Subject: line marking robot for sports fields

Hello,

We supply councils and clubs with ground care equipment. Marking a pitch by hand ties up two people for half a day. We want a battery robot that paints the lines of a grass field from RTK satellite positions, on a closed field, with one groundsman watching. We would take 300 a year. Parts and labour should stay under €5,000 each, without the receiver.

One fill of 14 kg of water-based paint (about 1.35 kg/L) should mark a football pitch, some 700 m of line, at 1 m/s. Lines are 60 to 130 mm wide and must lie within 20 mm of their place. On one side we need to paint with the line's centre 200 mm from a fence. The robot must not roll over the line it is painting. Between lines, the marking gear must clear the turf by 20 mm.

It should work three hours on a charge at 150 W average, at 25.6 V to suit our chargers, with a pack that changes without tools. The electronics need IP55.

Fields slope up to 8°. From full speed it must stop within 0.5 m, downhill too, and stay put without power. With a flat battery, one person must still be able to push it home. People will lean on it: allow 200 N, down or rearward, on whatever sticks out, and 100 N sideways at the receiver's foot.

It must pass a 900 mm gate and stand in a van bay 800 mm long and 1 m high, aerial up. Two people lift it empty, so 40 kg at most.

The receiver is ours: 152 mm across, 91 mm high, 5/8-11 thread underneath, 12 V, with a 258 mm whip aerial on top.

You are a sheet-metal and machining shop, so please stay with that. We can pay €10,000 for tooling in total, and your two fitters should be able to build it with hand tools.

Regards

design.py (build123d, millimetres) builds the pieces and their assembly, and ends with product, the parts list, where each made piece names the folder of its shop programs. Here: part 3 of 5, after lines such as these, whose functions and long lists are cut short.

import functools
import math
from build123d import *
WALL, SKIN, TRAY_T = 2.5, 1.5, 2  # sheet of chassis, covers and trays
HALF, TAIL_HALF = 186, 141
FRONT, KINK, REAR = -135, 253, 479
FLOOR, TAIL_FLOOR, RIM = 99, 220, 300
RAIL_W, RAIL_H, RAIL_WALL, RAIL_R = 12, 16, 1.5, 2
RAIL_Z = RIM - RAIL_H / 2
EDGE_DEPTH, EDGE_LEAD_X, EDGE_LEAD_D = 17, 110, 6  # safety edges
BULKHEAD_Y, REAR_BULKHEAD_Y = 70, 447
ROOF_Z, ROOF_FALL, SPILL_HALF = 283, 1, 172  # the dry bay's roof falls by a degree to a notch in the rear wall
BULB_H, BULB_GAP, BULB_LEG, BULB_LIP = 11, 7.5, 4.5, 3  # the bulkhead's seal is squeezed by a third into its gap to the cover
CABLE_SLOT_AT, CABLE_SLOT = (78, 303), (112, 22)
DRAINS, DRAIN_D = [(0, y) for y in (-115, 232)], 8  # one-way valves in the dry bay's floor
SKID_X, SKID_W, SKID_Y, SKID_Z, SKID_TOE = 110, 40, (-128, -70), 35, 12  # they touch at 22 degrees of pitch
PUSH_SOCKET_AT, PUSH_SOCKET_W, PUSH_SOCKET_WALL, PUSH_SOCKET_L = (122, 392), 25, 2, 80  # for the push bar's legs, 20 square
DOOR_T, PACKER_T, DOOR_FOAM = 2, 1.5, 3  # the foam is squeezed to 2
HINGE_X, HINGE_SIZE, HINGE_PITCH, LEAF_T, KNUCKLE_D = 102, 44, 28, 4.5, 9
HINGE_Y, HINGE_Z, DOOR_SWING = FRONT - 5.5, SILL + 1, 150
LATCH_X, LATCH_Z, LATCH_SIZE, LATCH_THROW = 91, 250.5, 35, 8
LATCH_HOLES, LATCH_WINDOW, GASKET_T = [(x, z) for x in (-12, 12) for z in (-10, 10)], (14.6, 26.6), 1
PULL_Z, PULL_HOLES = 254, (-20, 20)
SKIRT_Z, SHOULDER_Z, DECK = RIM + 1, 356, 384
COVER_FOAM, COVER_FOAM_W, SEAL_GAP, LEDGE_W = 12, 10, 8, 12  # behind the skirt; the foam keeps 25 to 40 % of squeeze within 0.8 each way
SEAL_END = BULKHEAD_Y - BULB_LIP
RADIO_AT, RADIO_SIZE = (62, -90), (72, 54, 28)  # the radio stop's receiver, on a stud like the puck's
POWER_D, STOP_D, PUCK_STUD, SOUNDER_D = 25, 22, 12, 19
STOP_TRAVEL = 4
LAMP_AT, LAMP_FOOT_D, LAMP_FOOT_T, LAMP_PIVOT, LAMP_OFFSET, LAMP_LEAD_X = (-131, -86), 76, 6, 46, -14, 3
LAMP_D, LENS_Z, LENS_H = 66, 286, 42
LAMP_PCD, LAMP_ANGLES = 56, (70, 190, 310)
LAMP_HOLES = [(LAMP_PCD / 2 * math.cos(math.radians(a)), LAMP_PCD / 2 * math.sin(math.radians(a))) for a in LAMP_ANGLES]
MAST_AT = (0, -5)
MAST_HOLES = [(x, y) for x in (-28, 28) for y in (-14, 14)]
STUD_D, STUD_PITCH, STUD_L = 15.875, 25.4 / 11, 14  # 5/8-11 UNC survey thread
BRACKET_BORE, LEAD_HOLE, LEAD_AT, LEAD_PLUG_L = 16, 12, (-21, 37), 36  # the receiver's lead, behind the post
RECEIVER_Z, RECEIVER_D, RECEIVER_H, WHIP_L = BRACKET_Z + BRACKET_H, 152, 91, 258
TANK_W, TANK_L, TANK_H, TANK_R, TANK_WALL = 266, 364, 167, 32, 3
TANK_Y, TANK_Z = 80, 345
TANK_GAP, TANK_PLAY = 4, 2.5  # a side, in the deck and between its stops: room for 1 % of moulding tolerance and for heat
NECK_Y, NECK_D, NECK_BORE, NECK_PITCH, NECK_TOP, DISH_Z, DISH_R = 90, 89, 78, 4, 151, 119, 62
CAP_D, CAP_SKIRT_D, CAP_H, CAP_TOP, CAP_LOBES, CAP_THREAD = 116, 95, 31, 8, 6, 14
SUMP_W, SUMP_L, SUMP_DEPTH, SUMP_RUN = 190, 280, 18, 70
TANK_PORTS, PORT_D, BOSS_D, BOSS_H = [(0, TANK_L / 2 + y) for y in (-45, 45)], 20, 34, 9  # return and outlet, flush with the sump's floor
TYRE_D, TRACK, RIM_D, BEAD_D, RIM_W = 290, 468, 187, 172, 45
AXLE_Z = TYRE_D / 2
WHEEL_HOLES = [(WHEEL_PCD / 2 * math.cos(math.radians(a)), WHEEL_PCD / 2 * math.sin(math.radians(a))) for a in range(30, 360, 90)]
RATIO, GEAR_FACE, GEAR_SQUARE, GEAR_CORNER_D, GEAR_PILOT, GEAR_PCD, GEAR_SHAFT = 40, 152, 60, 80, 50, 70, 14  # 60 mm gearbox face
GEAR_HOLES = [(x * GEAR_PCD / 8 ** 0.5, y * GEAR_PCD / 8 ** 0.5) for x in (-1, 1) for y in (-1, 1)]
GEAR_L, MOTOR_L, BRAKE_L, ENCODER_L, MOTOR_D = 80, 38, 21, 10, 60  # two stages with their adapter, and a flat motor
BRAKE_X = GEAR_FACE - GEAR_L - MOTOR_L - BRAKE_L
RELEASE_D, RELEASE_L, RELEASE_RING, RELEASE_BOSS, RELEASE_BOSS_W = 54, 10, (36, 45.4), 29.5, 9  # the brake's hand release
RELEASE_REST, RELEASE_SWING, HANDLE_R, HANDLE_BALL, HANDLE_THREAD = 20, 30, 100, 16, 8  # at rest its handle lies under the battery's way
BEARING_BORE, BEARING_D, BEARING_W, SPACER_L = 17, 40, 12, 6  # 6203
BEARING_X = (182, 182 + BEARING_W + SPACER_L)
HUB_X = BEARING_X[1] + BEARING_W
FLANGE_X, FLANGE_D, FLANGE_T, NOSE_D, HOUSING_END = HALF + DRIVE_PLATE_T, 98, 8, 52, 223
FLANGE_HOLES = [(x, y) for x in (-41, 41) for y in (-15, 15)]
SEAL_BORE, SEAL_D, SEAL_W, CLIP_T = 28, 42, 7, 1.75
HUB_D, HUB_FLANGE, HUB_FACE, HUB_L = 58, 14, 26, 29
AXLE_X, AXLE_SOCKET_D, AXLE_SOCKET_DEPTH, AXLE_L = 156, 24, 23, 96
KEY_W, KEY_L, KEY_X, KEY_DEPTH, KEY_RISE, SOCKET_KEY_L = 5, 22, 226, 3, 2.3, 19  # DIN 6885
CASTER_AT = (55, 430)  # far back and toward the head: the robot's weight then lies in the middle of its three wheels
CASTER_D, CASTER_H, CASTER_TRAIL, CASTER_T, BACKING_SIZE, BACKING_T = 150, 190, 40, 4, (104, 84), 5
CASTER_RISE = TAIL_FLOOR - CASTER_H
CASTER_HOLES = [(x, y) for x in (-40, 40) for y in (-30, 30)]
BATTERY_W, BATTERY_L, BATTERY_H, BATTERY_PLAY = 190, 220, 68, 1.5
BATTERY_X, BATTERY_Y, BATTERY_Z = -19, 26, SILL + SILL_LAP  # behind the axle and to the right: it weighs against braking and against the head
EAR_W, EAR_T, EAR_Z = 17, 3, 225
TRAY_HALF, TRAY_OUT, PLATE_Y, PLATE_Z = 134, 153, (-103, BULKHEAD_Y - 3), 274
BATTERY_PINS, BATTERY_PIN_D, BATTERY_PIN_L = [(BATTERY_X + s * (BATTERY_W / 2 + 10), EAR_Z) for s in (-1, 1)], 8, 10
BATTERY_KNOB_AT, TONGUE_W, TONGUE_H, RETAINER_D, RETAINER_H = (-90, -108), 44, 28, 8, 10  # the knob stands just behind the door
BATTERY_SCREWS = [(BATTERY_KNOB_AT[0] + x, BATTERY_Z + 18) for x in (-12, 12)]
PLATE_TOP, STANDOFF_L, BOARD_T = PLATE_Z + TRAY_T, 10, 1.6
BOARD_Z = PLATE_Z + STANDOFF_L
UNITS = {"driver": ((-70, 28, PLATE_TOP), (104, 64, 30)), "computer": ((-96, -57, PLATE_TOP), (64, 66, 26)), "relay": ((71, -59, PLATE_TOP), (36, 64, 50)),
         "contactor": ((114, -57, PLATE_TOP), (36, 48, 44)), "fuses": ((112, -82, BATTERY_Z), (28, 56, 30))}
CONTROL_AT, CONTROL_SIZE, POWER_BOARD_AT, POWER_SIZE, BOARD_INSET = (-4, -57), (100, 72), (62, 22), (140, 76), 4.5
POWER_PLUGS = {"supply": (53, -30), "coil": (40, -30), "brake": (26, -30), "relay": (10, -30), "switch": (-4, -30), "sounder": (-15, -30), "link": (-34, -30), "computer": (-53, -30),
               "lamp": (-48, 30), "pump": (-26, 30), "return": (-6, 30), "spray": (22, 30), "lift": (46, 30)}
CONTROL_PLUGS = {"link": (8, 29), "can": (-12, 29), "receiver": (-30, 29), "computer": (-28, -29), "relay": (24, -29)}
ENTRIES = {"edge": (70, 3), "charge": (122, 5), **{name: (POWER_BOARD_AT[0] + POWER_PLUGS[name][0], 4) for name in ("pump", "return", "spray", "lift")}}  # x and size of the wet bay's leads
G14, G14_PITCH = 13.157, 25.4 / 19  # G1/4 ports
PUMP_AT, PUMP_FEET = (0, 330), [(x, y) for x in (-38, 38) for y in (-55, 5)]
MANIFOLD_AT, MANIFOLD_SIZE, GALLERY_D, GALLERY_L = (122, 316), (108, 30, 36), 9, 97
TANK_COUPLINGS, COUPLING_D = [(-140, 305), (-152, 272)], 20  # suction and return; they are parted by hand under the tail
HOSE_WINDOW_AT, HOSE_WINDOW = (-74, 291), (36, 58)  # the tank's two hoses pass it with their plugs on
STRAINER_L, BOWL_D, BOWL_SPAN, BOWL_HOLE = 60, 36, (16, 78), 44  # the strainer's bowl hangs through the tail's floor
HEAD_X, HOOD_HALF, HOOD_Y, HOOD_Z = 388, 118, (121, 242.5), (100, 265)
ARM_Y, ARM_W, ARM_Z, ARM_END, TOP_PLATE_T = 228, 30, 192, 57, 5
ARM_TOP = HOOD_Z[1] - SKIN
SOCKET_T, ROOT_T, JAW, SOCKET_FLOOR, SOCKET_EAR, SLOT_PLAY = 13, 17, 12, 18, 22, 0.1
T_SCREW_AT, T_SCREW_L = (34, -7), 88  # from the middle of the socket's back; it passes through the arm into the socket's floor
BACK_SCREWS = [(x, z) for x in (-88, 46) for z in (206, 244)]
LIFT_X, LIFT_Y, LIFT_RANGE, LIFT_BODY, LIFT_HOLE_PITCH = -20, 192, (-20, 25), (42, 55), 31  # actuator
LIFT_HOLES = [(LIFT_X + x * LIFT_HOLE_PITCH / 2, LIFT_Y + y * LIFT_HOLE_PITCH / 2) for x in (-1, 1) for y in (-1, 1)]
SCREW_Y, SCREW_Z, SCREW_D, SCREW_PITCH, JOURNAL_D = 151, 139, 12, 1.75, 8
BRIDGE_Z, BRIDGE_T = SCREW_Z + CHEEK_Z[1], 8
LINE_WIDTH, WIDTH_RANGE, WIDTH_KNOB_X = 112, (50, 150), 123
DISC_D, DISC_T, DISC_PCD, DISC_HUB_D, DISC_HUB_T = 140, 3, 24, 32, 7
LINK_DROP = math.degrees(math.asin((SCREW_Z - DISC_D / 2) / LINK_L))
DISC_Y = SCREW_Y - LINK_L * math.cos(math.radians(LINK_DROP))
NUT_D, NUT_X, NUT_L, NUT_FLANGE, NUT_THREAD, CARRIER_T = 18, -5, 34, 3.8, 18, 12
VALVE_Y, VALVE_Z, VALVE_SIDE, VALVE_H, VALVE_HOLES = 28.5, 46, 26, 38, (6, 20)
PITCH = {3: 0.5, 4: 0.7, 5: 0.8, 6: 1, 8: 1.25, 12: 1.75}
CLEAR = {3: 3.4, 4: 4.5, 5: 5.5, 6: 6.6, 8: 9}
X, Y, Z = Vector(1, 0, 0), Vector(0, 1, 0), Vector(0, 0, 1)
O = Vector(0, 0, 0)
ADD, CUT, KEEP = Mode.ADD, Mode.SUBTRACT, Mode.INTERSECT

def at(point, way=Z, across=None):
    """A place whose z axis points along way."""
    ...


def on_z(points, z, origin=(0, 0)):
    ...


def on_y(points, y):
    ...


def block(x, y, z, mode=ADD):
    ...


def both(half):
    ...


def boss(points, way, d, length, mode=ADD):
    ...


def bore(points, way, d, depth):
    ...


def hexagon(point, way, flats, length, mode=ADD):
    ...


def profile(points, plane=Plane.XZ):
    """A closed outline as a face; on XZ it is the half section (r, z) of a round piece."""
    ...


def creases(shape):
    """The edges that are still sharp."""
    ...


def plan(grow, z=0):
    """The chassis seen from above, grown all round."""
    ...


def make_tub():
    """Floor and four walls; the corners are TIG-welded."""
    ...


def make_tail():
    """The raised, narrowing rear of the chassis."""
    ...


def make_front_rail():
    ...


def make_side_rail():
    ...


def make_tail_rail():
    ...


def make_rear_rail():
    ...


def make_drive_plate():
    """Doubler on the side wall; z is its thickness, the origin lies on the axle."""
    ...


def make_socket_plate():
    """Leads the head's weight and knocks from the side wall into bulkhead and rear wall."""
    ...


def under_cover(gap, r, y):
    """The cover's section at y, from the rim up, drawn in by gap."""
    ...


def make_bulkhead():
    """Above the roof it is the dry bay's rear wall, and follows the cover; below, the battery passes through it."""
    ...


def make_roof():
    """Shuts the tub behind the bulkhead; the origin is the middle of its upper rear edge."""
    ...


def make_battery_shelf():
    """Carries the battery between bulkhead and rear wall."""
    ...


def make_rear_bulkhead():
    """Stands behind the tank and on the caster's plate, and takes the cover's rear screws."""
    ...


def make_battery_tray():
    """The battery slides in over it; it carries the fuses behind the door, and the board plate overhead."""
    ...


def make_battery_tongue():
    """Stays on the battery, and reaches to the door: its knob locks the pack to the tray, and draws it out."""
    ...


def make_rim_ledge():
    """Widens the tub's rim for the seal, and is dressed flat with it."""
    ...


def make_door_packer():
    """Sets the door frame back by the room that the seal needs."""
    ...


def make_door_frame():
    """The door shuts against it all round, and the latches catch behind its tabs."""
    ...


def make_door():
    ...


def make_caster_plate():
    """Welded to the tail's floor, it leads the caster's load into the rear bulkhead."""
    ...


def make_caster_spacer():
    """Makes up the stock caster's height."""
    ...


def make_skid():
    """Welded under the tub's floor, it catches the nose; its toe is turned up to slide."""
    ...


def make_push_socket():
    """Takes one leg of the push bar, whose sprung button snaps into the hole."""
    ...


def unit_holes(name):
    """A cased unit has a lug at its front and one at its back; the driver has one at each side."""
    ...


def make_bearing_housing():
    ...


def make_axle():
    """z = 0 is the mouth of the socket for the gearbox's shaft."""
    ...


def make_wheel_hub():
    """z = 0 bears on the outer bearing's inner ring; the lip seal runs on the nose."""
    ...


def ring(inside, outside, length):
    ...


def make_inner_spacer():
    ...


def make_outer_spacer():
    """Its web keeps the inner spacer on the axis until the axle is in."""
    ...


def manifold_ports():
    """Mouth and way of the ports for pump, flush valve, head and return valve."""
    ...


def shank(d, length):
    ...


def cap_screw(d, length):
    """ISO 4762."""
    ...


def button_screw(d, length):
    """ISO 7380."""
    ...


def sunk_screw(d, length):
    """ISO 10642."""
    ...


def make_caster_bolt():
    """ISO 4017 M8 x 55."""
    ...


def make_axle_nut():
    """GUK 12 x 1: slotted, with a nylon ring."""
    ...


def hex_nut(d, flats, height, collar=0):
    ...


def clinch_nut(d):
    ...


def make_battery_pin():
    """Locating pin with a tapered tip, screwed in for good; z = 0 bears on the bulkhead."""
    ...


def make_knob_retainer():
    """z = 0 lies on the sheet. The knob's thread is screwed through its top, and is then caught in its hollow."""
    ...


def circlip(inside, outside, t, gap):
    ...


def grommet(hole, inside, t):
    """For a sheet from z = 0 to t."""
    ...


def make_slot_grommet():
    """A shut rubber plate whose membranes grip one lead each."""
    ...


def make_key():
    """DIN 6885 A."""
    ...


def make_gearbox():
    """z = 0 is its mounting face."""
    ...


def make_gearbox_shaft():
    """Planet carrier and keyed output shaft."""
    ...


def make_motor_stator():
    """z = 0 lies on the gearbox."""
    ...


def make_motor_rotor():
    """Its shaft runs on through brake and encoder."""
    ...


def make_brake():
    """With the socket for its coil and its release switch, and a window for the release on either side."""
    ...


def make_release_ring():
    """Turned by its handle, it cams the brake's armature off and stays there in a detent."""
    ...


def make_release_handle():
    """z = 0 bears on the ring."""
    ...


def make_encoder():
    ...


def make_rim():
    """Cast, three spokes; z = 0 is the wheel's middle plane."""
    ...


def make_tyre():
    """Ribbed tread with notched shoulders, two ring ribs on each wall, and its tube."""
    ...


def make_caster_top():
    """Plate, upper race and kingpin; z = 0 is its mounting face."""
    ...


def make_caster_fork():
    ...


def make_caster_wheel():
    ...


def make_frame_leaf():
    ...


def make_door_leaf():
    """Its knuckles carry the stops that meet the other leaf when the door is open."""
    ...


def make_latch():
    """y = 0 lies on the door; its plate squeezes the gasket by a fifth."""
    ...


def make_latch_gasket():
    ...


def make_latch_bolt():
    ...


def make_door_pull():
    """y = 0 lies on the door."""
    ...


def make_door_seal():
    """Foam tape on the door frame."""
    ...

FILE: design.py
def make_bulkhead_seal():
    """Pushed on to the bulkhead's edge, from rim to rim, at its free height; the ends of the cover's tape butt against it."""
    width, squeeze = WALL + 2 * BULB_LIP, (BULB_H - BULB_GAP) / 2
    with BuildPart() as seal:
        extrude(under_cover(-squeeze, 5, SEAL_END), width, dir=Y)
        extrude(under_cover(BULB_GAP + BULB_LEG, 2, SEAL_END), width, dir=Y, mode=CUT)
        extrude(under_cover(BULB_GAP + squeeze, 3, BULKHEAD_Y), WALL, dir=Y, mode=CUT)
    return seal.part


def make_tank_pad():
    """The tank's front stop, between the stiffener's screws."""
    with BuildPart() as pad:
        block(both(40), (BULKHEAD_Y + WALL, TANK_Y - TANK_PLAY), (TANK_Z + 7, TANK_Z + 23))
    return pad.part


def safety_edge(length, lead):
    """y = 0 lies on the rail. The end caps stand over its foot, and its lead leaves by a moulded sleeve."""
    nose = RAIL_H / 2 - EDGE_DEPTH
    with BuildPart() as edge:
        block(both(length / 2), (nose, 0), both(RAIL_H / 2))
        boss([(-length / 2, nose, 0)], X, RAIL_H, length)
        for end in both(length / 2):
            block((end - 2, end + 2), (-6, 0), both(RAIL_H / 2), CUT)
        bore([(4 - length / 2, nose, 0)], X, 9, length - 8)
        boss([(lead, 0, 0)], Y, EDGE_LEAD_D, RAIL_W + WALL + 0.5)
        bore([(lead, -3, 0)], Y, 3.2, RAIL_W + WALL + 4)
    return edge.part


# ---------------------------------------------------------------- Bought units: deck (z = 0 lies on the panel)

def make_lamp_foot():
    """Flange, lug and clamp bolt; the peg runs in the knuckle's quarter slot."""
    with BuildPart() as foot:
        boss([O], Z, LAMP_FOOT_D, LAMP_FOOT_T)
        fillet(foot.edges().filter_by(GeomType.CIRCLE).sort_by(Axis.Z)[-1], 1.5)
        block((-2, 13), both(19), (0, LAMP_PIVOT))
        boss([(-2, 0, LAMP_PIVOT)], X, 38, 15)
        fillet([e for e in foot.faces().filter_by(Axis.X).sort_by(Axis.X)[-1].edges() if e.center().Z > LAMP_FOOT_T + 1], 2.5)
        bore([(13, 0, LAMP_PIVOT)], -X, 10, 8)
        boss([(-2, 0, LAMP_PIVOT)], -X, 8, 18)
        boss([(-20, 0, LAMP_PIVOT)], -X, 13, 4)
        boss([(-2, 0, LAMP_PIVOT - 13)], -X, 4, 4)
        boss([(LAMP_LEAD_X, 0, 0)], -Z, 9, 6)  # sleeve that takes the lead through the deck
        bore([(LAMP_LEAD_X, 0, -6)], Z, 5.2, 26)
        for width, depth, sweep in ((CLEAR[4], LAMP_FOOT_T, 20), (8.5, 2.5, 36)):
            with BuildSketch(Plane.XY.offset(LAMP_FOOT_T)):
                for angle in LAMP_ANGLES:
                    SlotArc(Edge.make_circle(LAMP_PCD / 2, start_angle=angle - sweep / 2, end_angle=angle + sweep / 2), width)
            extrude(amount=-depth, mode=CUT)
    return foot.part


def make_lamp_pole():
    """Knuckle, pole and lamp body; the origin lies on the pivot."""
    with BuildPart() as pole:
        revolve(profile([(0, 16), (14, 16), (14, 58), (12, 58), (12, 212), (16, 212), (16, 227), (24, 244), (LAMP_D / 2, 244), (LAMP_D / 2, LENS_Z), (0, LENS_Z)]), Axis.Z)
        for (r, z), blend in (((16, 227), 20), ((24, 244), 3), ((LAMP_D / 2, 244), 4)):
            fillet([e for e in pole.edges().filter_by(GeomType.CIRCLE) if abs(e.radius - r) + abs(e.arc_center.Z - z) < 0.01], blend)
        block((11.95, 20), both(20), (0, 19), CUT)
        revolve(profile([(11.95, 0), (11.95, 20), (-5, 20), (-12, 13), (-12, 0)]), Axis.X)
        bore([(12, 0, 0)], -X, 8.1, 27)
        bore([(-5.95, 0, 0)], -X, 14, 9)
        revolve(profile([(7.5, -15.05), (12, -15.05), (12, -10.95), (7.5, -10.95)]), -Axis.X, 90, mode=CUT)
        bore([(12, 0, -13), (12, -13, 0)], -X, 4.1, 4.5)
        bore([(0, 0, 24)], Z, 20, 200)
    return pole.part


def make_lamp_lens():
    with BuildPart() as lens:
        add(ring(LAMP_D - 6, LAMP_D, LENS_H))
        boss([O], Z, LAMP_D - 6, 2)
        boss([O], Z, 24, 30)  # the LED column
        for r in range(15, 28, 4):
            revolve(profile([(r - 1.5, 2), (r + 1.5, 2), (r, 3.2)]), Axis.Z)  # the reflector's rings
        for z in range(8, LENS_H - 3, 5):
            revolve(profile([(LAMP_D / 2 - 3, z - 2), (LAMP_D / 2 - 3, z + 2), (LAMP_D / 2 - 4, z)]), Axis.Z)  # ribs that spread the light
    return lens.part


def make_lamp_cap():
    with BuildPart() as cap:
        boss([O], Z, LAMP_D, 7)
        fillet(cap.edges().filter_by(GeomType.CIRCLE).sort_by(Axis.Z)[-1], 2)
    return cap.part


def make_power_button():
    with BuildPart() as body:
        revolve(profile([(0, -34), (9, -34), (9, -24), (POWER_D / 2, -24), (POWER_D / 2, 0), (15.5, 0), (15, 1.5), (13.1, 1.5), (13.1, 0.4), (0, 0.4)]), Axis.Z)
    return body.part


def make_power_cap():
    with BuildPart() as cap:
        boss([O], Z, 26, 1.6)
        chamfer(cap.edges().filter_by(GeomType.CIRCLE).sort_by(Axis.Z)[-1], 0.6)
    return cap.part


GUARD_FLOOR = 3


def make_stop_guard():
    with BuildPart() as guard:
        with BuildSketch():
            RectangleRounded(54, 52, 13)
        extrude(amount=45)
        with BuildSketch(Plane.XY.offset(GUARD_FLOOR)):
            RectangleRounded(49, 47, 10.5)
        extrude(amount=45, mode=CUT)
        extrude(profile([(-26, 0), (26, 0), (26, 26), (19, 28), (9, 45), (-7, 45), (-20, 21), (-26, 21)], Plane.YZ), 30, both=True, mode=KEEP)
        with BuildSketch(Plane.XZ.offset(26)):
            Ellipse(17, 6)
        extrude(amount=-5, mode=CUT)  # the arch drains the guard, 10 under the switch's top
        bore([O], Z, STOP_D + 0.3, GUARD_FLOOR)
    return guard.part


def make_stop_switch():
    """z = 0 lies on the guard's floor; the contact block hangs under the deck."""
    with BuildPart() as switch:
        block(both(15), both(15), (0, 13))
        fillet(switch.edges().filter_by(Axis.Z), 6)
        boss([O], -Z, STOP_D, 20)
        boss([(0, 0, -20)], -Z, 21, 26)
        bore([(0, 0, 13)], -Z, 10.1, 4)
        bore([(0, 0, 9)], -Z, 14, STOP_TRAVEL + 3)
    return switch.part


def make_stop_button():
    with BuildPart() as button:
        revolve(profile([(0, 6), (6.9, 6), (6.9, 9), (5, 9), (5, 17.5), (10.5, 17.5), (10.5, 21), (9.5, 22), (8, 22), (7.5, 21.3), (3, 21.3), (2.5, 22), (0, 22)]), Axis.Z)
    return button.part


def make_puck():
    with BuildPart() as puck:
        boss([O], Z, 52, 17)
        fillet(puck.edges().filter_by(GeomType.CIRCLE).sort_by(Axis.Z)[-1], 3.5)
        boss([O], -Z, PUCK_STUD, 14)
    return puck.part


def make_radio_stop():
    """Receiver with its aerial inside; the lead leaves through the stud."""
    w, l, h = RADIO_SIZE
    with BuildPart() as radio:
        block(both(w / 2), both(l / 2), (0, h))
        fillet(radio.edges().filter_by(Axis.Z), 6)
        boss([O], -Z, PUCK_STUD, 14)
    return radio.part


def make_sounder():
    with BuildPart() as sounder:
        revolve(profile([(0, -32), (SOUNDER_D / 2, -32), (SOUNDER_D / 2, 0), (11, 0), (11, 0.6), (8, 0.6), (8, -10), (0, -10)]), Axis.Z)
    return sounder.part


def panel_socket(d):
    """Round socket with its plug or cap on."""
    with BuildPart() as socket:
        hexagon(O, Z, d + 4, 3)
        boss([O], Z, d + 1, 20)
        boss([O], -Z, d, 14)
    return socket.part


def make_wing_screw():
    """z = 0 is its tip."""
    with BuildPart() as screw:
        with BuildSketch(Plane.XY.offset(19)):
            SlotOverall(42, 9)
        extrude(amount=22)
        boss([(0, 0, 10)], Z, 16, 31)
        boss([O], Z, 8, 10)
    return screw.part


RECEIVER_FOOT_R, RECEIVER_WAIST = 60, (73, 51)


def make_receiver_body():
    r, z = RECEIVER_WAIST
    with BuildPart() as body:
        revolve(profile([(0, 0), (RECEIVER_FOOT_R, 0), (r, z), (r, z + 20), (0, z + 20)]), Axis.Z)
        fillet(body.edges().filter_by(GeomType.CIRCLE).sort_by(Axis.Z)[0], 8)
        bore([O], Z, STUD_D, STUD_L + 3)
        bore(on_z([LEAD_AT], 0), Z, 7, 8)  # socket
    return body.part


def make_receiver_plug():
    """z = 0 lies under the receiver."""
    with BuildPart() as body:
        revolve(profile([(0, 7), (3.5, 7), (3.5, 0), (4.75, 0), (4.75, 10 - LEAD_PLUG_L), (3.2, -LEAD_PLUG_L), (0, -LEAD_PLUG_L)]), Axis.Z)
    return body.part


def make_receiver_bumper():
    r, out = RECEIVER_WAIST[0], RECEIVER_D / 2
    with BuildPart() as bumper:
        revolve(profile([(r, 0), (out - 1.5, 0), (out, 3), (out - 0.5, 16), (r + 0.6, 20), (r, 20)]), Axis.Z)
    return bumper.part


def make_receiver_dome():
    r, rise = RECEIVER_WAIST[0], RECEIVER_H - RECEIVER_WAIST[1] - 20
    with BuildPart() as dome:
        with BuildSketch(Plane.XZ):
            with BuildLine():
                Polyline((7, rise), (0, rise), (0, 0), (r, 0))
                ThreePointArc((r, 0), (r - 3, 4), (r - 8, 6.5))
                RadiusArc((r - 8, 6.5), (7, rise), -190)
            make_face()
        revolve(axis=Axis.Z)
        bore([(0, 0, rise)], -Z, 6.35, 6)  # SMA socket
    return dome.part


def make_receiver_keypad():
    r, z = RECEIVER_WAIST
    with BuildPart() as pad:
        with BuildSketch(Plane.XZ) as outline:
            Polygon((-29, 19), (-8, 12), (8, 12), (29, 19), (30, 39), (-30, 39), align=None)
            fillet(outline.vertices(), 5)
        extrude(amount=r + 5)
        revolve(profile([(RECEIVER_FOOT_R + 0.05, 0), (RECEIVER_FOOT_R + 0.9, 0), (r + 0.9, z), (r + 0.05, z)]), Axis.Z, mode=KEEP)
        with BuildSketch(Plane.XZ.offset(RECEIVER_FOOT_R + 6.3)):
            with Locations((0, 19.5)):
                Ellipse(7.5, 4.5)
        extrude(amount=1.2)  # the power key
        bore([(x, 0, 31) for x in (-19.5, -6.5, 6.5, 19.5)], -Y, 4.5, r + 5)  # the lamps' windows
    return pad.part


def make_whip():
    with BuildPart() as whip:
        revolve(profile([(0, -5), (3.175, -5), (3.175, 0), (5.5, 0), (5.5, 1.5), (4, 1.5), (4, 4.5), (6.3, 4.5), (5.5, 59), (3, 62), (2, WHIP_L - 18), (3.6, WHIP_L - 17), (3.6, WHIP_L), (0, WHIP_L)]), Axis.Z)
        boss([(-4, -9, 16)], Y, 22, 11)  # the knuckle that it folds at
        fillet(whip.faces().filter_by(Axis.Y).sort_by(Axis.Y)[0].edges(), 1.5)
    return whip.part


def make_filler_neck():
    """Spin-welded to the tank; z = 0 is its mouth."""
    r, pilot, foot = NECK_D / 2, NECK_BORE / 2 - 0.2, DISH_Z - NECK_TOP
    with BuildPart() as neck:
        revolve(profile([(pilot - 2, 0), (r - 1, 0), (r, -1), (r, foot + 3), (r + 3, foot + 3), (r + 3, foot), (pilot, foot), (pilot, foot - TANK_WALL), (pilot - 2, foot - TANK_WALL)]), Axis.Z)
    return neck.part

def make_tank_cap():
    """z = 0 lies on the neck."""
    with BuildPart() as cap:
        boss([(0, 0, 4)], -Z, CAP_D, CAP_TOP)
        with PolarLocations(CAP_D / 2 + 11, CAP_LOBES, 0):
            Cylinder(19, 2 * CAP_TOP, mode=CUT)
        fillet(ShapeList(creases(cap.part)).filter_by(Axis.Z), 4)
        boss([(0, 0, 4)], -Z, CAP_SKIRT_D, CAP_H)
        bore([O], -Z, NECK_D, CAP_H)
        bore([(0, 0, -CAP_THREAD)], -Z, NECK_D + 1, CAP_H)
        bore([(0, -30, 0)], Z, 1.5, 4)  # vent
    return cap.part


# ---------------------------------------------------------------- Bought units: electrics and paint

BATTERY_THREADS = [(x - BATTERY_X, 0, z - BATTERY_Z) for x, z in BATTERY_SCREWS]


def make_battery():
    """In a closed aluminium case, whose ears slide on to two pins in the bulkhead; its front cap has two blind threads. The origin is the middle of its lower front edge."""
    ear, face = EAR_Z - BATTERY_Z, BULKHEAD_Y - BATTERY_Y
    with BuildPart() as pack:
        block(both(BATTERY_W / 2), (0, BATTERY_L), (0, BATTERY_H))
        fillet(pack.edges().filter_by(Axis.Y), 4)
        chamfer(pack.faces().sort_by(Axis.Y)[-1].edges(), 3)
        block(both(BATTERY_W / 2 + EAR_W), (face - EAR_T, face), (ear - 15, ear + 15))
        block(both(45), (-24, 0), (ear - 4, ear + 4))  # handle
        block(both(37), (-18, 0), (ear - 4, ear + 4), CUT)
        block((56, 80), (-20, 0), (ear - 13, ear + 13))  # socket and plug
        bore([(x - BATTERY_X, face, ear) for x, _ in BATTERY_PINS], -Y, BATTERY_PIN_D + 0.6, EAR_T)
        bore(BATTERY_THREADS, Y, 5, 10)
    return pack.part


def cased_unit(name, fins=0):
    """A case on a base with two lugs; its plugs go in from above."""
    (w, l, h), holes = UNITS[name][1], unit_holes(name)
    with BuildPart() as unit:
        block(both(w / 2), both(l / 2), (0, h))
        fillet(unit.edges().filter_by(Axis.Z), 3)
        with BuildSketch():
            SlotCenterPoint((0, 0), holes[1], 10)
        extrude(amount=2)
        bore(on_z(holes, 0), Z, CLEAR[4], 2)
        for k in range(fins):
            x = (k - (fins - 1) / 2) * 7
            block((x - 2, x + 2), both(l / 2 - 16), (h - 8, h), CUT)
    return unit.part


PUMP_AXIS, PUMP_PORT_Y, PUMP_HALF = 40, 40, 42


def make_pump():
    """Diaphragm head, motor, and a base on four rubber feet."""
    with BuildPart() as pump:
        boss([(0, 15, PUMP_AXIS)], -Y, 52, 85)
        boss([(0, 15, PUMP_AXIS)], Y, 64, 45)
        boss([(-PUMP_HALF, PUMP_PORT_Y, PUMP_AXIS)], X, 18, 2 * PUMP_HALF)
        block(both(47), (-64, 14), (6, 9))
        block(both(15), (-60, 10), (6, 20))
        boss(on_z(PUMP_FEET, 0), Z, 15, 11)
        bore(on_z(PUMP_FEET, 0), Z, 4.5, 11)
        bore([(-PUMP_HALF, PUMP_PORT_Y, PUMP_AXIS)], X, 6, 2 * PUMP_HALF)
        for s in (-1, 1):
            bore([(s * PUMP_HALF, PUMP_PORT_Y, PUMP_AXIS)], X * -s, G14, 11)
    return pump.part


def nipple(flats=17, height=6):
    """A G1/4 spigot under z = 0, with its hexagon above."""
    boss([O], -Z, G14, 9)
    hexagon(O, Z, flats, height)


BOWL_MOUTH, BOWL_THREAD, BOWL_THREAD_L, BOWL_PITCH = Vector(BOWL_SPAN[0], 0, STRAINER_L / 2), 30, 8, 2


def make_strainer():
    """Its head swivels on the pump's suction port."""
    with BuildPart() as strainer:
        nipple(17, 8)
        boss([(0, 0, 8)], Z, 16, STRAINER_L - 8)
        boss([BOWL_MOUTH], -X, BOWL_D, BOWL_SPAN[0] + 12)
        boss([BOWL_MOUTH], X, BOWL_THREAD, BOWL_THREAD_L)
        bore([BOWL_MOUTH + X * BOWL_THREAD_L], -X, BOWL_THREAD - 6, BOWL_THREAD_L + BOWL_SPAN[0] + 9)
        bore([(0, 0, -9)], Z, 7, STRAINER_L + 9)
    return strainer.part


def make_strainer_bowl():
    """z = 0 is its mouth; its ribbed end is unscrewed by hand under the tail, and brings the mesh with it."""
    length = BOWL_SPAN[1] - BOWL_SPAN[0]
    with BuildPart() as bowl:
        boss([O], Z, BOWL_D, length)
        with PolarLocations(BOWL_D / 2, 8, 22.5):
            block(both(1), both(1.5), (length - 25, length))
        bore([O], Z, BOWL_THREAD, length - 3)
    return bowl.part


ELBOW_AT, ELBOW_L, RETURN_OUTLET, RETURN_COIL, RETURN_L = 14, 26, 17, (25, 60), 26
FLUSH_HEXAGON, FLUSH_PLUG, FLUSH_L = 14, 28, 54


def make_elbow():
    with BuildPart() as elbow:
        nipple()
        boss([(0, 0, 6)], Z, 14, 16)
        boss([(0, 0, ELBOW_AT)], X, 14, ELBOW_L)
        bore([(0, 0, -9)], Z, 7, 27)
        bore([(0, 0, ELBOW_AT)], X, 6, ELBOW_L)
    return elbow.part


def make_push_fitting():
    with BuildPart() as fitting:
        nipple(16)
        boss([O], Z, 14, 18)
        bore([(0, 0, -9)], Z, 6, 27)
    return fitting.part


WIDE_D, WIDE_AT, WIDE_L = 17, 16, 26  # push-in fittings for 10 mm hose
COUPLING_IN, COUPLING_OUT, PLUG_AT = WALL + PUMP_AXIS - WIDE_AT, 22, 36  # the mated pair stands 44 off the floor


def make_tank_elbow():
    with BuildPart() as elbow:
        nipple()
        boss([(0, 0, 6)], Z, WIDE_D, WIDE_AT + WIDE_D / 2 - 6)
        boss([(0, 0, WIDE_AT)], X, WIDE_D - 1, WIDE_L)
        bore([(0, 0, -9)], Z, 8.5, WIDE_AT + 14)
        bore([(0, 0, WIDE_AT)], X, 8, WIDE_L)
    return elbow.part


def make_return_fitting():
    with BuildPart() as fitting:
        nipple()
        boss([O], Z, WIDE_D - 1, 22)
        bore([(0, 0, -9)], Z, 8, 31)
    return fitting.part


def make_tank_coupling():
    """The socket; z = 0 lies under the tail's floor, and its thumb latch points outward."""
    with BuildPart() as socket:
        boss([O], -Z, COUPLING_D, COUPLING_IN)
        hexagon(O, Z, 24, 5)
        boss([O], Z, 23, COUPLING_OUT)
        block((-16, 0), both(6), (COUPLING_OUT - 12, COUPLING_OUT - 2))
        bore([(0, 0, -COUPLING_IN)], Z, G14, 11)
        bore([(0, 0, -COUPLING_IN)], Z, 8, COUPLING_IN + COUPLING_OUT)
        bore([(0, 0, COUPLING_OUT)], -Z, 12.1, 18)
    return socket.part


def make_coupling_plug():
    """Latched in its socket, whose origin it shares."""
    with BuildPart() as elbow:
        boss([(0, 0, COUPLING_OUT)], -Z, 12, 17)
        boss([(0, 0, COUPLING_OUT)], Z, WIDE_D, PLUG_AT + 8 - COUPLING_OUT)
        boss([(0, 0, PLUG_AT)], X, 15, WIDE_L)
        bore([O], Z, 8.5, PLUG_AT + 5)
        bore([(0, 0, PLUG_AT)], X, 8, WIDE_L)
    return elbow.part


def make_return_valve():
    """Round, with its coil in line and a swivelling outlet: it screws home at any angle."""
    with BuildPart() as valve:
        nipple(17, 9)
        boss([(0, 0, 9)], Z, 20, RETURN_COIL[0] - 9)
        boss([(0, 0, RETURN_COIL[0])], Z, 25, RETURN_COIL[1] - RETURN_COIL[0])
        boss([(0, 0, RETURN_OUTLET)], X, 14, RETURN_L)
        bore([(0, 0, -9)], Z, 4, RETURN_OUTLET + 12)
        bore([(0, 0, RETURN_OUTLET)], X, 4, RETURN_L)
    return valve.part


def make_flush_valve():
    """Its long hexagon stands 11 out of the floor, for a spanner."""
    with BuildPart() as valve:
        nipple(17, FLUSH_HEXAGON)
        boss([(0, 0, FLUSH_HEXAGON)], Z, 19, 2 * (FLUSH_PLUG - FLUSH_HEXAGON))
        boss([O], Z, 8, FLUSH_L)
        bore([(0, 0, -9)], Z, 5, FLUSH_L + 9)
        bore([(10, 0, FLUSH_PLUG)], -X, 9.06, 16)
    return valve.part


def make_flush_lever():
    """Plug and lever, shut."""
    with BuildPart() as lever:
        boss([(-5.9, 0, FLUSH_PLUG)], X, 9, 19)
        block((10.5, 15), both(16), (FLUSH_PLUG - 4, FLUSH_PLUG + 4))
        bore([(0, -5, FLUSH_PLUG)], Y, 5, 10)
    return lever.part


def make_tank_fitting():
    """Spin-welded under the sump, at z = 0; its pilot ends flush with the floor."""
    with BuildPart() as fitting:
        boss([O], -Z, BOSS_D, BOSS_H)
        boss([O], Z, PORT_D - 0.4, TANK_WALL)
        bore([(0, 0, -BOSS_H)], Z, G14, 10)
        bore([O], Z, 9, TANK_WALL)
    return fitting.part


# ---------------------------------------------------------------- Bought units: spray head

def make_t_screw():
    """Its shoulder, at z = 0, presses the arm down into the socket."""
    with BuildPart() as screw:
        shank(8, T_SCREW_L)
        boss([O], Z, 16, 40)
        with BuildSketch(Plane.XY.offset(39)):
            RectangleRounded(17, 36, 6)
        extrude(amount=5)
    return screw.part


ROD_TOP = BRIDGE_Z + BRIDGE_T - ARM_TOP


def make_actuator():
    """z = 0 is its flange."""
    side, height = LIFT_BODY
    with BuildPart() as case:
        block(both(side / 2), both(side / 2), (0, height))
        chamfer(case.edges().filter_by(Axis.Z), 4)
        boss([O], -Z, 22, 62)
        bore([(0, 0, -62)], Z, 12.06, 20)
        bore([(0, 0, -42)], Z, 16, LIFT_RANGE[1] - LIFT_RANGE[0] + 8)
        bore(on_z(LIFT_HOLES, 0, (-LIFT_X, -LIFT_Y)), Z, 3, 6)
    return case.part


def make_actuator_rod():
    collar = -42 - LIFT_RANGE[0]
    with BuildPart() as rod:
        boss([(0, 0, ROD_TOP)], Z, 12, collar - ROD_TOP)
        boss([(0, 0, collar)], Z, 15.8, 8)
        bore([(0, 0, ROD_TOP)], Z, 5, 12)
    return rod.part


def make_width_knob():
    with BuildPart() as knob:
        boss([O], Z, 55, 20)
        chamfer(knob.edges().filter_by(GeomType.CIRCLE), 1.2)
        with PolarLocations(27.7, 48, 3.75):
            Box(1.4, 1.4, 44, rotation=(0, 0, 45), mode=CUT)
        for z in range(4, 17, 3):
            revolve(profile([(26.7, z), (27.7, z - 1), (27.7, z + 1)]), Axis.Z, mode=CUT)  # they cross the ribs
        bore([(0, 0, 20)], -Z, 24, 0.8)
        bore([(-2, 18, 20)], -Z, 4, 2)  # the dimple that its turns are counted by
        bore([O], Z, JOURNAL_D, 14.5)
        bore([(0, 0, 8)], X, 4, 28)
    return knob.part


COIL_Z = 20


def make_spray_valve():
    """z = 0 is the shoulder of its outlet; the coil points to -y."""
    half = VALVE_SIDE / 2
    with BuildPart() as valve:
        block(both(half), both(half), (0, VALVE_H - 8))
        chamfer(valve.edges().filter_by(Axis.Z), 5)
        hexagon((0, 0, VALVE_H - 8), Z, 23, 8)
        boss([(0, 0, COIL_Z)], -Y, 26, 17)
        boss([(0, 0, COIL_Z)], -Y, 10, 56)
        boss([O], -Z, G14, 9)
        bore([(0, 0, VALVE_H)], -Z, G14, 11)
        bore([(0, 0, -9)], Z, 3, VALVE_H)
        bore([(0, half, z) for z in VALVE_HOLES], -Y, 4, 8.5)
    return valve.part


def make_valve_coil():
    with BuildPart() as coil:
        boss([O], Z, 35, 35)
        fillet(coil.edges().filter_by(GeomType.CIRCLE), 1)
        bore([O], Z, 10, 35)
    return coil.part


INLET_Z, INLET_L, INLET_WAY = 12.5, 20, Y.rotate(Axis.Z, 21)  # the hose leaves past the stem, and clears the shelf's lip at every height


def make_hose_fitting():
    with BuildPart() as fitting:
        nipple(16)
        revolve(profile([(0, 6), (7.5, 6), (7.5, 14), (4, 22), (0, 22)]), Axis.Z)
        boss([(0, 0, INLET_Z)], INLET_WAY, 12, INLET_L)
        bore([(0, 0, -9)], Z, 6, 25)
        bore([(0, 0, INLET_Z)], INLET_WAY, 5, INLET_L)
    return fitting.part


def make_nozzle():
    """Cap with its flat-fan tip; z = 0 is its mouth."""
    with BuildPart() as cap:
        hexagon(O, -Z, 17, 12)
        boss([(0, 0, -12)], -Z, 12, 6)
        bore([O], -Z, G14, 10)
        bore([O], -Z, 1.2, 18)
        block(both(6), both(0.6), (-18, -16.5), CUT)
    return cap.part


# ---------------------------------------------------------------- Places

SIDES = (1, -1)  # the robot's left, then its right; on the head: outer, then inner
DRIVES = [at((0, 0, AXLE_Z), X * s, Y) for s in SIDES]
HEAD = Pos(HEAD_X, 0, 0)
DISCS = [at((HEAD_X + s * LINE_WIDTH / 2, DISC_Y, DISC_D / 2), X * s, Y * s) for s in SIDES]
PIVOTS = [at((HEAD_X + s * LINE_WIDTH / 2, SCREW_Y, SCREW_Z), X * s, (-Y).rotate(Axis.X, LINK_DROP)) for s in SIDES]
SCREW = at((HEAD_X, SCREW_Y, SCREW_Z), X, Y)
CARRIER_X = LINE_WIDTH / 2 + NUT_X + NUT_FLANGE
HINGES = [Pos(s * HINGE_X, HINGE_Y, HINGE_Z) for s in SIDES]
LATCHES = [Pos(s * LATCH_X, FRONT, LATCH_Z) for s in SIDES]
LAMP = Pos(LAMP_AT[0] + LAMP_OFFSET, LAMP_AT[1], DECK + LAMP_PIVOT)
RECEIVER = Pos(*MAST_AT, RECEIVER_Z)
RELEASES = [f * Pos(0, 0, BRAKE_X) * Rot(0, 0, -s * RELEASE_REST) for f, s in zip(DRIVES, SIDES)]
CASTER = Pos(*CASTER_AT, CASTER_H)
CASTER_AXLE = (CASTER_AT[0], CASTER_AT[1] + CASTER_TRAIL, CASTER_D / 2)
PUMP = Pos(*PUMP_AT, TAIL_FLOOR + WALL)
SUCTION, DELIVERY = (PUMP * at((s * PUMP_HALF, PUMP_PORT_Y, PUMP_AXIS), X * s, -Z) for s in (-1, 1))
BOWL = SUCTION * at(BOWL_MOUTH, X)
MANIFOLD = at((*MANIFOLD_AT, TAIL_FLOOR + WALL), X, -Y)
PORTS = [MANIFOLD * at(mouth, -way, across) for (mouth, way), across in zip(manifold_ports(), (-X, Z, Z, -Y))]
COUPLINGS = [at(p, -Z, X) for p in on_z(TANK_COUPLINGS, TAIL_FLOOR)]
RISERS = [Vector(HOSE_WINDOW_AT[0], y, TANK_Z - SUMP_DEPTH - BOSS_H) for _, y in TANK_COUPLINGS]
TANK_ELBOWS = [at(port, -Z, riser - port) for port, riser in zip(on_z(TANK_PORTS[::-1], RISERS[0].Z, (0, TANK_Y)), RISERS)]
INNER_FITTINGS = [at(p, Z, Y) for p in on_z(TANK_COUPLINGS, TAIL_FLOOR + COUPLING_IN)]
VALVE = Pos(HEAD_X, VALVE_Y, VALVE_Z)
NECK = Vector(0, TANK_Y + NECK_Y, TANK_Z + NECK_TOP)
BACK_Y = ARM_Y + ARM_W / 2 - SLOT_PLAY
CABLE_CLIP = HEAD * at(on_y(BACK_SCREWS, BACK_Y + SKIN)[0], Y, Z)


def rail_place(side, mirrored=False):
    ring = plan(RAIL_W / 2, RAIL_Z)
    a, b = (Vector(-p.X, p.Y, p.Z) if mirrored else p for p in (ring[side], ring[(side + 1) % 6]))
    return at(a, Z if mirrored else -Z, b - a)


def each(piece, points, way=Z, frame=Location()):
    return [frame * at(p, way) * piece for p in points]


def pair(piece, frames, station=0):
    return [f * Pos(0, 0, station) * piece for f in frames]


def hinge_holes(y, up):
    return [(s * HINGE_X + dx, y, HINGE_Z + up * HINGE_PITCH / 2) for s in SIDES for dx in both(HINGE_PITCH / 2)]


def latch_holes(y):
    return [(s * LATCH_X + dx, y, LATCH_Z + dz) for s in SIDES for dx, dz in LATCH_HOLES]


# ---------------------------------------------------------------- Words for the product

def made(name, material, finish, **more):
    return {name: {"folder": name.lower().replace(" ", "_"), "material": material, "finish": finish, **more}}


def bought(name, sold_as, finish=None, material=None, grams=None, **more):
    given = {"finish": finish, "material": material, "grams": grams}
    return {name: {"bought": sold_as, **{k: v for k, v in given.items() if v}, **more}}


def threads(male, d, points, way, length, pitch=None, **more):
    return [{"male": male, "d": d, "pitch": pitch or PITCH[d], "from": list(p), "to": list(Vector(p) + way * length), **more} for p in points]


def copies(name, first, last=None):
    """copies("Nut", 4) is Nut-1 to Nut-4; copies("Nut", 5, 8) the next four."""
    return [f"{name}-{k}" for k in (range(first, last + 1) if last else range(1, first + 1))]


def put(names, way, travel):
    names = [names] if isinstance(names, str) else names
    return {"put": [n if n[-1].isdigit() or n[0] == "@" else f"{n}-1" for n in names], "from": list(way), "travel": travel}


def along(name, *moves, **more):
    return {"put": put(name, Z, 0)["put"], "path": [list(m) for m in moves], **more}


def first(*names):
    return {"put": [n if n[-1].isdigit() else f"{n}-1" for n in names]}


def joined(kind, host, *names):
    return [[n if n[-1].isdigit() else f"{n}-1", host if host[-1].isdigit() else f"{host}-1", kind] for n in names]


def hinge(name, on, point, axis, **more):
    return {"name": name, "type": "hinge", "on": on, "moves": name, "at": list(point), "axis": list(axis), **more}


def slide(name, on, point, axis, span, **more):
    return {**hinge(name, on, point, axis, **more), "type": "slide", "range": list(span)}


def cable(d, finish, *corners, end_on="chassis", moving=1):
    """Straight runs through the corners, joined by bends of four diameters' radius; the last `moving` points ride on end_on."""
    corners, points = [Vector(c) for c in corners], []
    runs = [(b - a).normalized() for a, b in zip(corners, corners[1:])]
    points.append((corners[0], runs[0]))
    for corner, u, v in zip(corners[1:], runs, runs[1:]):
        reach = 3.7 * d * math.tan(math.radians(u.get_angle(v)) / 2)
        points += [(corner - u * reach, u), (corner + v * reach, v)]
    points.append((corners[-1], runs[-1]))
    points = [p for k, p in enumerate(points) if k in (0, len(points) - 1) or min((p[0] - q[0]).length for q in (points[k - 1], points[-1])) > 1]
    return {"d": d, "finish": finish, "through": [[end_on if k >= len(points) - moving else "chassis", [round(v, 1) for v in p], [round(v, 3) for v in u]] for k, (p, u) in enumerate(points)]}


def hanging(lead, *ends):
    """The lead goes on in a free loop to those points of the nozzle, which lie in line."""
    way = [round(v, 3) for v in (ends[-1] - ends[0]).normalized()]
    return {**lead, "through": lead["through"] + [["nozzle", [round(v, 1) for v in p], way] for p in ends]}


def arch(d, finish, a, b, height, *between):
    """A lead that rises from a, runs level, and drops or rises to b."""
    return cable(d, finish, a, (a[0], a[1], height), *[(x, y, height) for x, y in between], (b[0], b[1], height), b)


def plug(board_at, plugs, name):
    return board_at[0] + plugs[name][0], board_at[1] + plugs[name][1], BOARD_Z + BOARD_T


power, control = functools.partial(plug, POWER_BOARD_AT, POWER_PLUGS), functools.partial(plug, CONTROL_AT, CONTROL_PLUGS)


def terminal(unit, dx, dy, down=0):
    (x, y, z), size = UNITS[unit]
    return x + dx, y + dy, z + size[2] - down


def motor_lead(d, dx, y, x):
    """From the driver down the right wall, under the tray to a socket of a drive."""
    start, wall = terminal("driver", dx, -24), -TRAY_OUT - 15
    return cable(d, BLACK, start, (*start[:2], 334), (wall, y, 334), (wall, y, AXLE_Z), (x, y, AXLE_Z), (x, -MOTOR_D / 2, AXLE_Z))


def brake_lead(side):
    """From the power board down the left wall, over the motors' leads to a brake."""
    (x, y, z), wall, brake = power("brake"), HALF - LEDGE_W - 5, side * (BRAKE_X + (RELEASE_L + BRAKE_L + 1) / 2)
    x, back, lane, high, low = x - 2.5 * side, 34 + 2.5 * side, -76 + 2.5 * side, 311, AXLE_Z + 11
    return cable(4, BLACK, (x, y, z), (x, y, high), (x, back, high), (wall, back, high), (wall, back, low + 38 - 2.5 * side), (wall, lane + 30, low + 38 - 2.5 * side), (wall, lane, low), (brake, lane, low),
                 (brake, -45, AXLE_Z), (brake, -MOTOR_D / 2, AXLE_Z))


def through_bulkhead(name):
    """Level through the entry plate, then down on to the roof, so that water runs away from the plate."""
    x, z = ENTRIES[name][0], CABLE_SLOT_AT[1]
    return [(x, BULKHEAD_Y + 15, z), (x, BULKHEAD_Y + 45, ROOF_Z + 6)]


def wet_lead(name, *rest):
    """From the power board into the wet bay."""
    x, y, z = power(name)
    return cable(ENTRIES[name][1], BLACK, (x, y, z), (x, y, CABLE_SLOT_AT[1]), *through_bulkhead(name), *rest)


def drive_steps(k):
    out, n = X * SIDES[k - 1], lambda name: f"{name}-{k}"
    four, two = lambda name: copies(name, 4 * k - 3, 4 * k), lambda j: [f"Bearing outer-{2 * k - j}", f"Bearing inner-{2 * k - j}"]
    return [{"group": f"drive {k}", "steps": [
                first(n("Bearing housing")), put(two(1), out, 45), put(n("Outer spacer"), out, 35), put(n("Inner spacer"), out, 35), put(two(0), out, 30), put(n("Housing circlip"), out, 15),
                put(n("Lip seal"), out, 10), put(n("Axle"), -out, 105), along(n("Axle key"), Y * 3.2, out * 35), put(n("Wheel hub"), out, 45), put(n("Axle washer"), out, 15), put(n("Axle nut"), out, 15),
                put([n(p) for p in GEARMOTOR], -out, 30), put(four("Gearbox screw"), -out, 25)]},
            put(f"@drive {k}", out, 200), put(four("Housing screw"), out, 30), along(n("Release handle"), (-Y).rotate(Axis.X, -RELEASE_REST) * 10, Z * 160)]


def wheel_steps(k):
    out = X * SIDES[k - 1]
    return [{"group": f"wheel {k}", "steps": [first(f"Rim-{k}"), put(f"Tyre-{k}", out, 60)]}, put(f"@wheel {k}", out, 55), put(copies("Wheel screw", 4 * k - 3, 4 * k), out, 35)]


def leg_steps(k, nut):
    out, n = X * SIDES[k - 1], lambda name: f"{name}-{k}"
    two = lambda j: [f"Disc bearing outer-{2 * k - j}", f"Disc bearing inner-{2 * k - j}"]
    return [{"group": f"disc {k}", "steps": [first(n("Disc arm")), put(n("Disc circlip"), out, 10), put(two(1), -out, 12), put(n("Disc hub"), -out, 20), put(n("Disc shim"), out, 12), put(two(0), out, 12),
                                             put(n("Disc washer"), out, 5), put(n("Hub screw"), out, 15), put(n("Disc"), -out, 10), put(copies("Disc screw", 4 * k - 3, 4 * k), -out, 15)]},
            {"group": f"leg {k}", "steps": [first(n("Carrier")), put(nut, -out, 40), put(n("Guide bush"), out, 40), put(n("Stop pin"), out, 20), put(f"@disc {k}", out, 40), put(n("Arm circlip"), out, 8)]}]


GREEN, SLATE, BLACK, HOSE = "#76b82a paint", "#2b3642 paint", "black rubber", "#eef0ee plastic"
SHEET, PLATE, ANODISED = "aluminium 5052-H32", "aluminium 6061-T6", "#1c1d20 anodised"
GEARMOTOR = ["Gearbox", "Gearbox shaft", "Motor stator", "Motor rotor", "Brake", "Release ring", "Encoder"]
MOTOR = "planetary gearbox 40:1 with flat brushless motor 24 V 150 W 3000 rpm, spring-applied brake 0.25 N m 6 W with latching hand release and its switch, and 1000-line encoder"
SOLD = {"caster": "zinc-plated swivel caster 150 mm, 190 high, plate 105 x 80, rubber wheel, double ball race", "hinge": "butt hinge 44 x 44 with 150 degree stop", "latch": "sprung slide latch 35 x 35",
        "lamp": "three-colour LED signal lamp 24 V 3 W on pole with folding foot", "stop": "emergency stop switch 22 mm, latching, 2 NC, 24 V 6 A, IP67",
        "power": "latching push switch 25 mm, 24 V 5 A, IP67", "receiver": "RTK GNSS receiver with UHF radio, 12 V 3 W", "flush": "plug valve G1/4 with lever",
        "strainer": "bowl strainer 50 mesh, swivel G1/4 and push-in 10 mm", "coupling": "panel quick coupling M20x1 with thumb latch, shut on both sides when parted, G1/4 socket and elbow plug for 10 mm hose",
        "actuator": "self-locking linear actuator 24 V 12 W 200 N, 50 mm stroke, limit switches set to 45", "valve": "solenoid spray valve 24 V 6 W, normally closed, G1/4"}


if __name__ == "__main__":
    nut3, nut4, nut5, nut6 = (clinch_nut(d) for d in (3, 4, 5, 6))
    lamp_holes, mast_holes = functools.partial(on_z, LAMP_HOLES, origin=LAMP_AT), functools.partial(on_z, MAST_HOLES, origin=MAST_AT)
    assembly = Compound(children=[
        Location() * make_tub(),  # Tub-1
        Location() * make_tail(),  # Tail-1
        rail_place(0) * make_front_rail(),  # Front rail-1
        *pair(make_side_rail(), [rail_place(1), rail_place(1, True)]),  # Side rail
        *pair(make_tail_rail(), [rail_place(2), rail_place(2, True)]),  # Tail rail
        rail_place(3) * make_rear_rail(),  # Rear rail-1
        *pair(make_skid(), [Pos(s * SKID_X, 0, 0) for s in SIDES]),  # Skid
        *pair(make_push_socket(), [Pos(s * PUSH_SOCKET_AT[0], PUSH_SOCKET_AT[1], TAIL_FLOOR - PUSH_SOCKET_W / 2) for s in SIDES]),  # Push socket
        *pair(make_drive_plate(), [at((0, 0, AXLE_Z), X * s, Y * s) for s in SIDES], HALF),  # Drive plate
        Location() * make_bulkhead(),  # Bulkhead-1
        Location() * make_rear_bulkhead(),  # Rear bulkhead-1
        Location() * make_battery_tray(),  # Battery tray-1
        Location() * make_battery_shelf(),  # Battery shelf-1
        Pos(0, KINK - WALL, ROOF_Z) * Rot(-ROOF_FALL, 0, 0) * make_roof(),  # Roof-1
        Location() * make_socket_plate(),  # Socket plate-1
        Location() * make_door_packer(),  # Door packer-1
        Location() * make_door_frame(),  # Door frame-1
        Location() * make_door_seal(),  # Door seal-1
        Location() * make_rim_ledge(),  # Rim ledge-1
        Location() * make_bulkhead_seal(),  # Bulkhead seal-1
        *each(grommet(DRAIN_D, 0.6, WALL), on_z(DRAINS, FLOOR)),  # Drain valve
        Pos(0, FRONT - RAIL_W, RAIL_Z) * safety_edge(2 * (HALF + RAIL_W), EDGE_LEAD_X),  # Front safety edge-1
        Pos(0, REAR + RAIL_W, RAIL_Z) * Rot(0, 0, 180) * safety_edge(300, -EDGE_LEAD_X),  # Rear safety edge-1
        at((CABLE_SLOT_AT[0], BULKHEAD_Y, CABLE_SLOT_AT[1]), Y, X) * make_slot_grommet(),  # Slot grommet-1

        *pair(make_bearing_housing(), DRIVES, GEAR_FACE),  # Bearing housing
        *[c for f in DRIVES for c in each(cap_screw(6, 25), on_z(FLANGE_HOLES, FLANGE_X + FLANGE_T), Z, f)],  # Housing screw
        *[c for f in DRIVES for c in each(nut6, on_z(FLANGE_HOLES, HALF - WALL), -Z, f)],  # Housing nut
        *[f * Pos(0, 0, x) * ring(24.6, BEARING_D, BEARING_W) for f in DRIVES for x in BEARING_X],  # Bearing outer
        *[f * Pos(0, 0, x) * ring(BEARING_BORE, 24.4, BEARING_W) for f in DRIVES for x in BEARING_X],  # Bearing inner
        *pair(make_outer_spacer(), DRIVES, BEARING_X[0] + BEARING_W),  # Outer spacer
        *pair(make_inner_spacer(), DRIVES, BEARING_X[0] + BEARING_W),  # Inner spacer
        *pair(circlip(35, 42.5, CLIP_T, 6), DRIVES, HUB_X),  # Housing circlip
        *pair(ring(SEAL_BORE, SEAL_D, SEAL_W), DRIVES, HOUSING_END - SEAL_W),  # Lip seal
        *pair(make_axle(), DRIVES, AXLE_X),  # Axle
        *pair(make_key(), [f * at((BEARING_BORE / 2 - KEY_DEPTH, 0, KEY_X), X, Z) for f in DRIVES]),  # Axle key
        *pair(make_wheel_hub(), DRIVES, HUB_X),  # Wheel hub
        *pair(ring(13, 24, 2.5), DRIVES, HUB_X + HUB_L),  # Axle washer
        *pair(make_axle_nut(), DRIVES, HUB_X + HUB_L + 2.5),  # Axle nut
        *pair(make_gearbox(), DRIVES, GEAR_FACE),  # Gearbox
        *pair(make_gearbox_shaft(), DRIVES, GEAR_FACE),  # Gearbox shaft
        *pair(make_motor_stator(), DRIVES, GEAR_FACE - GEAR_L),  # Motor stator
        *pair(make_motor_rotor(), DRIVES, GEAR_FACE - GEAR_L),  # Motor rotor
        *pair(make_brake(), DRIVES, BRAKE_X),  # Brake
        *pair(make_release_ring(), RELEASES),  # Release ring
        *pair(make_release_handle(), [f * at((-RELEASE_BOSS, 0, RELEASE_L / 2), -X) for f in RELEASES]),  # Release handle
        *pair(make_encoder(), DRIVES, BRAKE_X),  # Encoder
        *[c for f in DRIVES for c in each(cap_screw(5, 20), on_z(GEAR_HOLES, GEAR_FACE - 8), -Z, f)],  # Gearbox screw

        *pair(make_rim(), DRIVES, TRACK / 2),  # Rim
        *pair(make_tyre(), DRIVES, TRACK / 2),  # Tyre
        *[c for f in DRIVES for c in each(cap_screw(6, 20), on_z(WHEEL_HOLES, HUB_X + HUB_FACE + 10), Z, f)],  # Wheel screw

        CASTER * make_caster_top(),  # Caster top-1
        CASTER * make_caster_fork(),  # Caster fork-1
        at(CASTER_AXLE, X) * make_caster_wheel(),  # Caster wheel-1
        *each(make_caster_spacer(), on_z(CASTER_HOLES, 0), Z, CASTER),  # Caster spacer
        CASTER * Pos(0, 0, CASTER_RISE + WALL) * make_caster_plate(),  # Caster plate-1
        *each(make_caster_bolt(), on_z(CASTER_HOLES, -CASTER_T), -Z, CASTER),  # Caster bolt
        *each(hex_nut(8, 13, 6.8, 2.4), on_z(CASTER_HOLES, CASTER_RISE + WALL + BACKING_T), Z, CASTER),  # Caster nut

        Location() * make_door(),  # Door-1
        *pair(make_frame_leaf(), HINGES),  # Frame leaf
        *pair(make_door_leaf(), HINGES),  # Door leaf
        *each(sunk_screw(4, 10), hinge_holes(FRONT - LEAF_T, -1) + hinge_holes(FRONT - LEAF_T, 1), -Y),  # Hinge screw
        *each(nut4, hinge_holes(FRONT + WALL, -1) + hinge_holes(FRONT + DOOR_T, 1), Y),  # Hinge nut
        *pair(make_latch_gasket(), LATCHES),  # Latch gasket
        *pair(make_latch(), LATCHES),  # Latch
        *pair(make_latch_bolt(), LATCHES),  # Latch bolt
        *each(button_screw(3, 6), latch_holes(FRONT - 2), -Y),  # Latch screw
        *each(nut3, latch_holes(FRONT + DOOR_T), Y),  # Latch nut
        Pos(0, FRONT, PULL_Z) * make_door_pull(),  # Door pull-1
        *each(button_screw(4, 8), [(x, FRONT + DOOR_T, PULL_Z) for x in PULL_HOLES], Y),  # Pull screw

        Pos(BATTERY_X, BATTERY_Y, BATTERY_Z) * make_battery(),  # Battery-1
        *each(make_battery_pin(), on_y(BATTERY_PINS, BULKHEAD_Y), -Y),  # Battery pin
        *each(nut5, on_y(BATTERY_PINS, BULKHEAD_Y + WALL), Y),  # Battery nut
        Location() * make_battery_tongue(),  # Battery tongue-1
        *each(cap_screw(5, 10), on_y(BATTERY_SCREWS, BATTERY_Y - TRAY_T), -Y),  # Battery screw
        Pos(*BATTERY_KNOB_AT, BATTERY_Z + TRAY_T) * make_knob_retainer(),  # Knob retainer-1
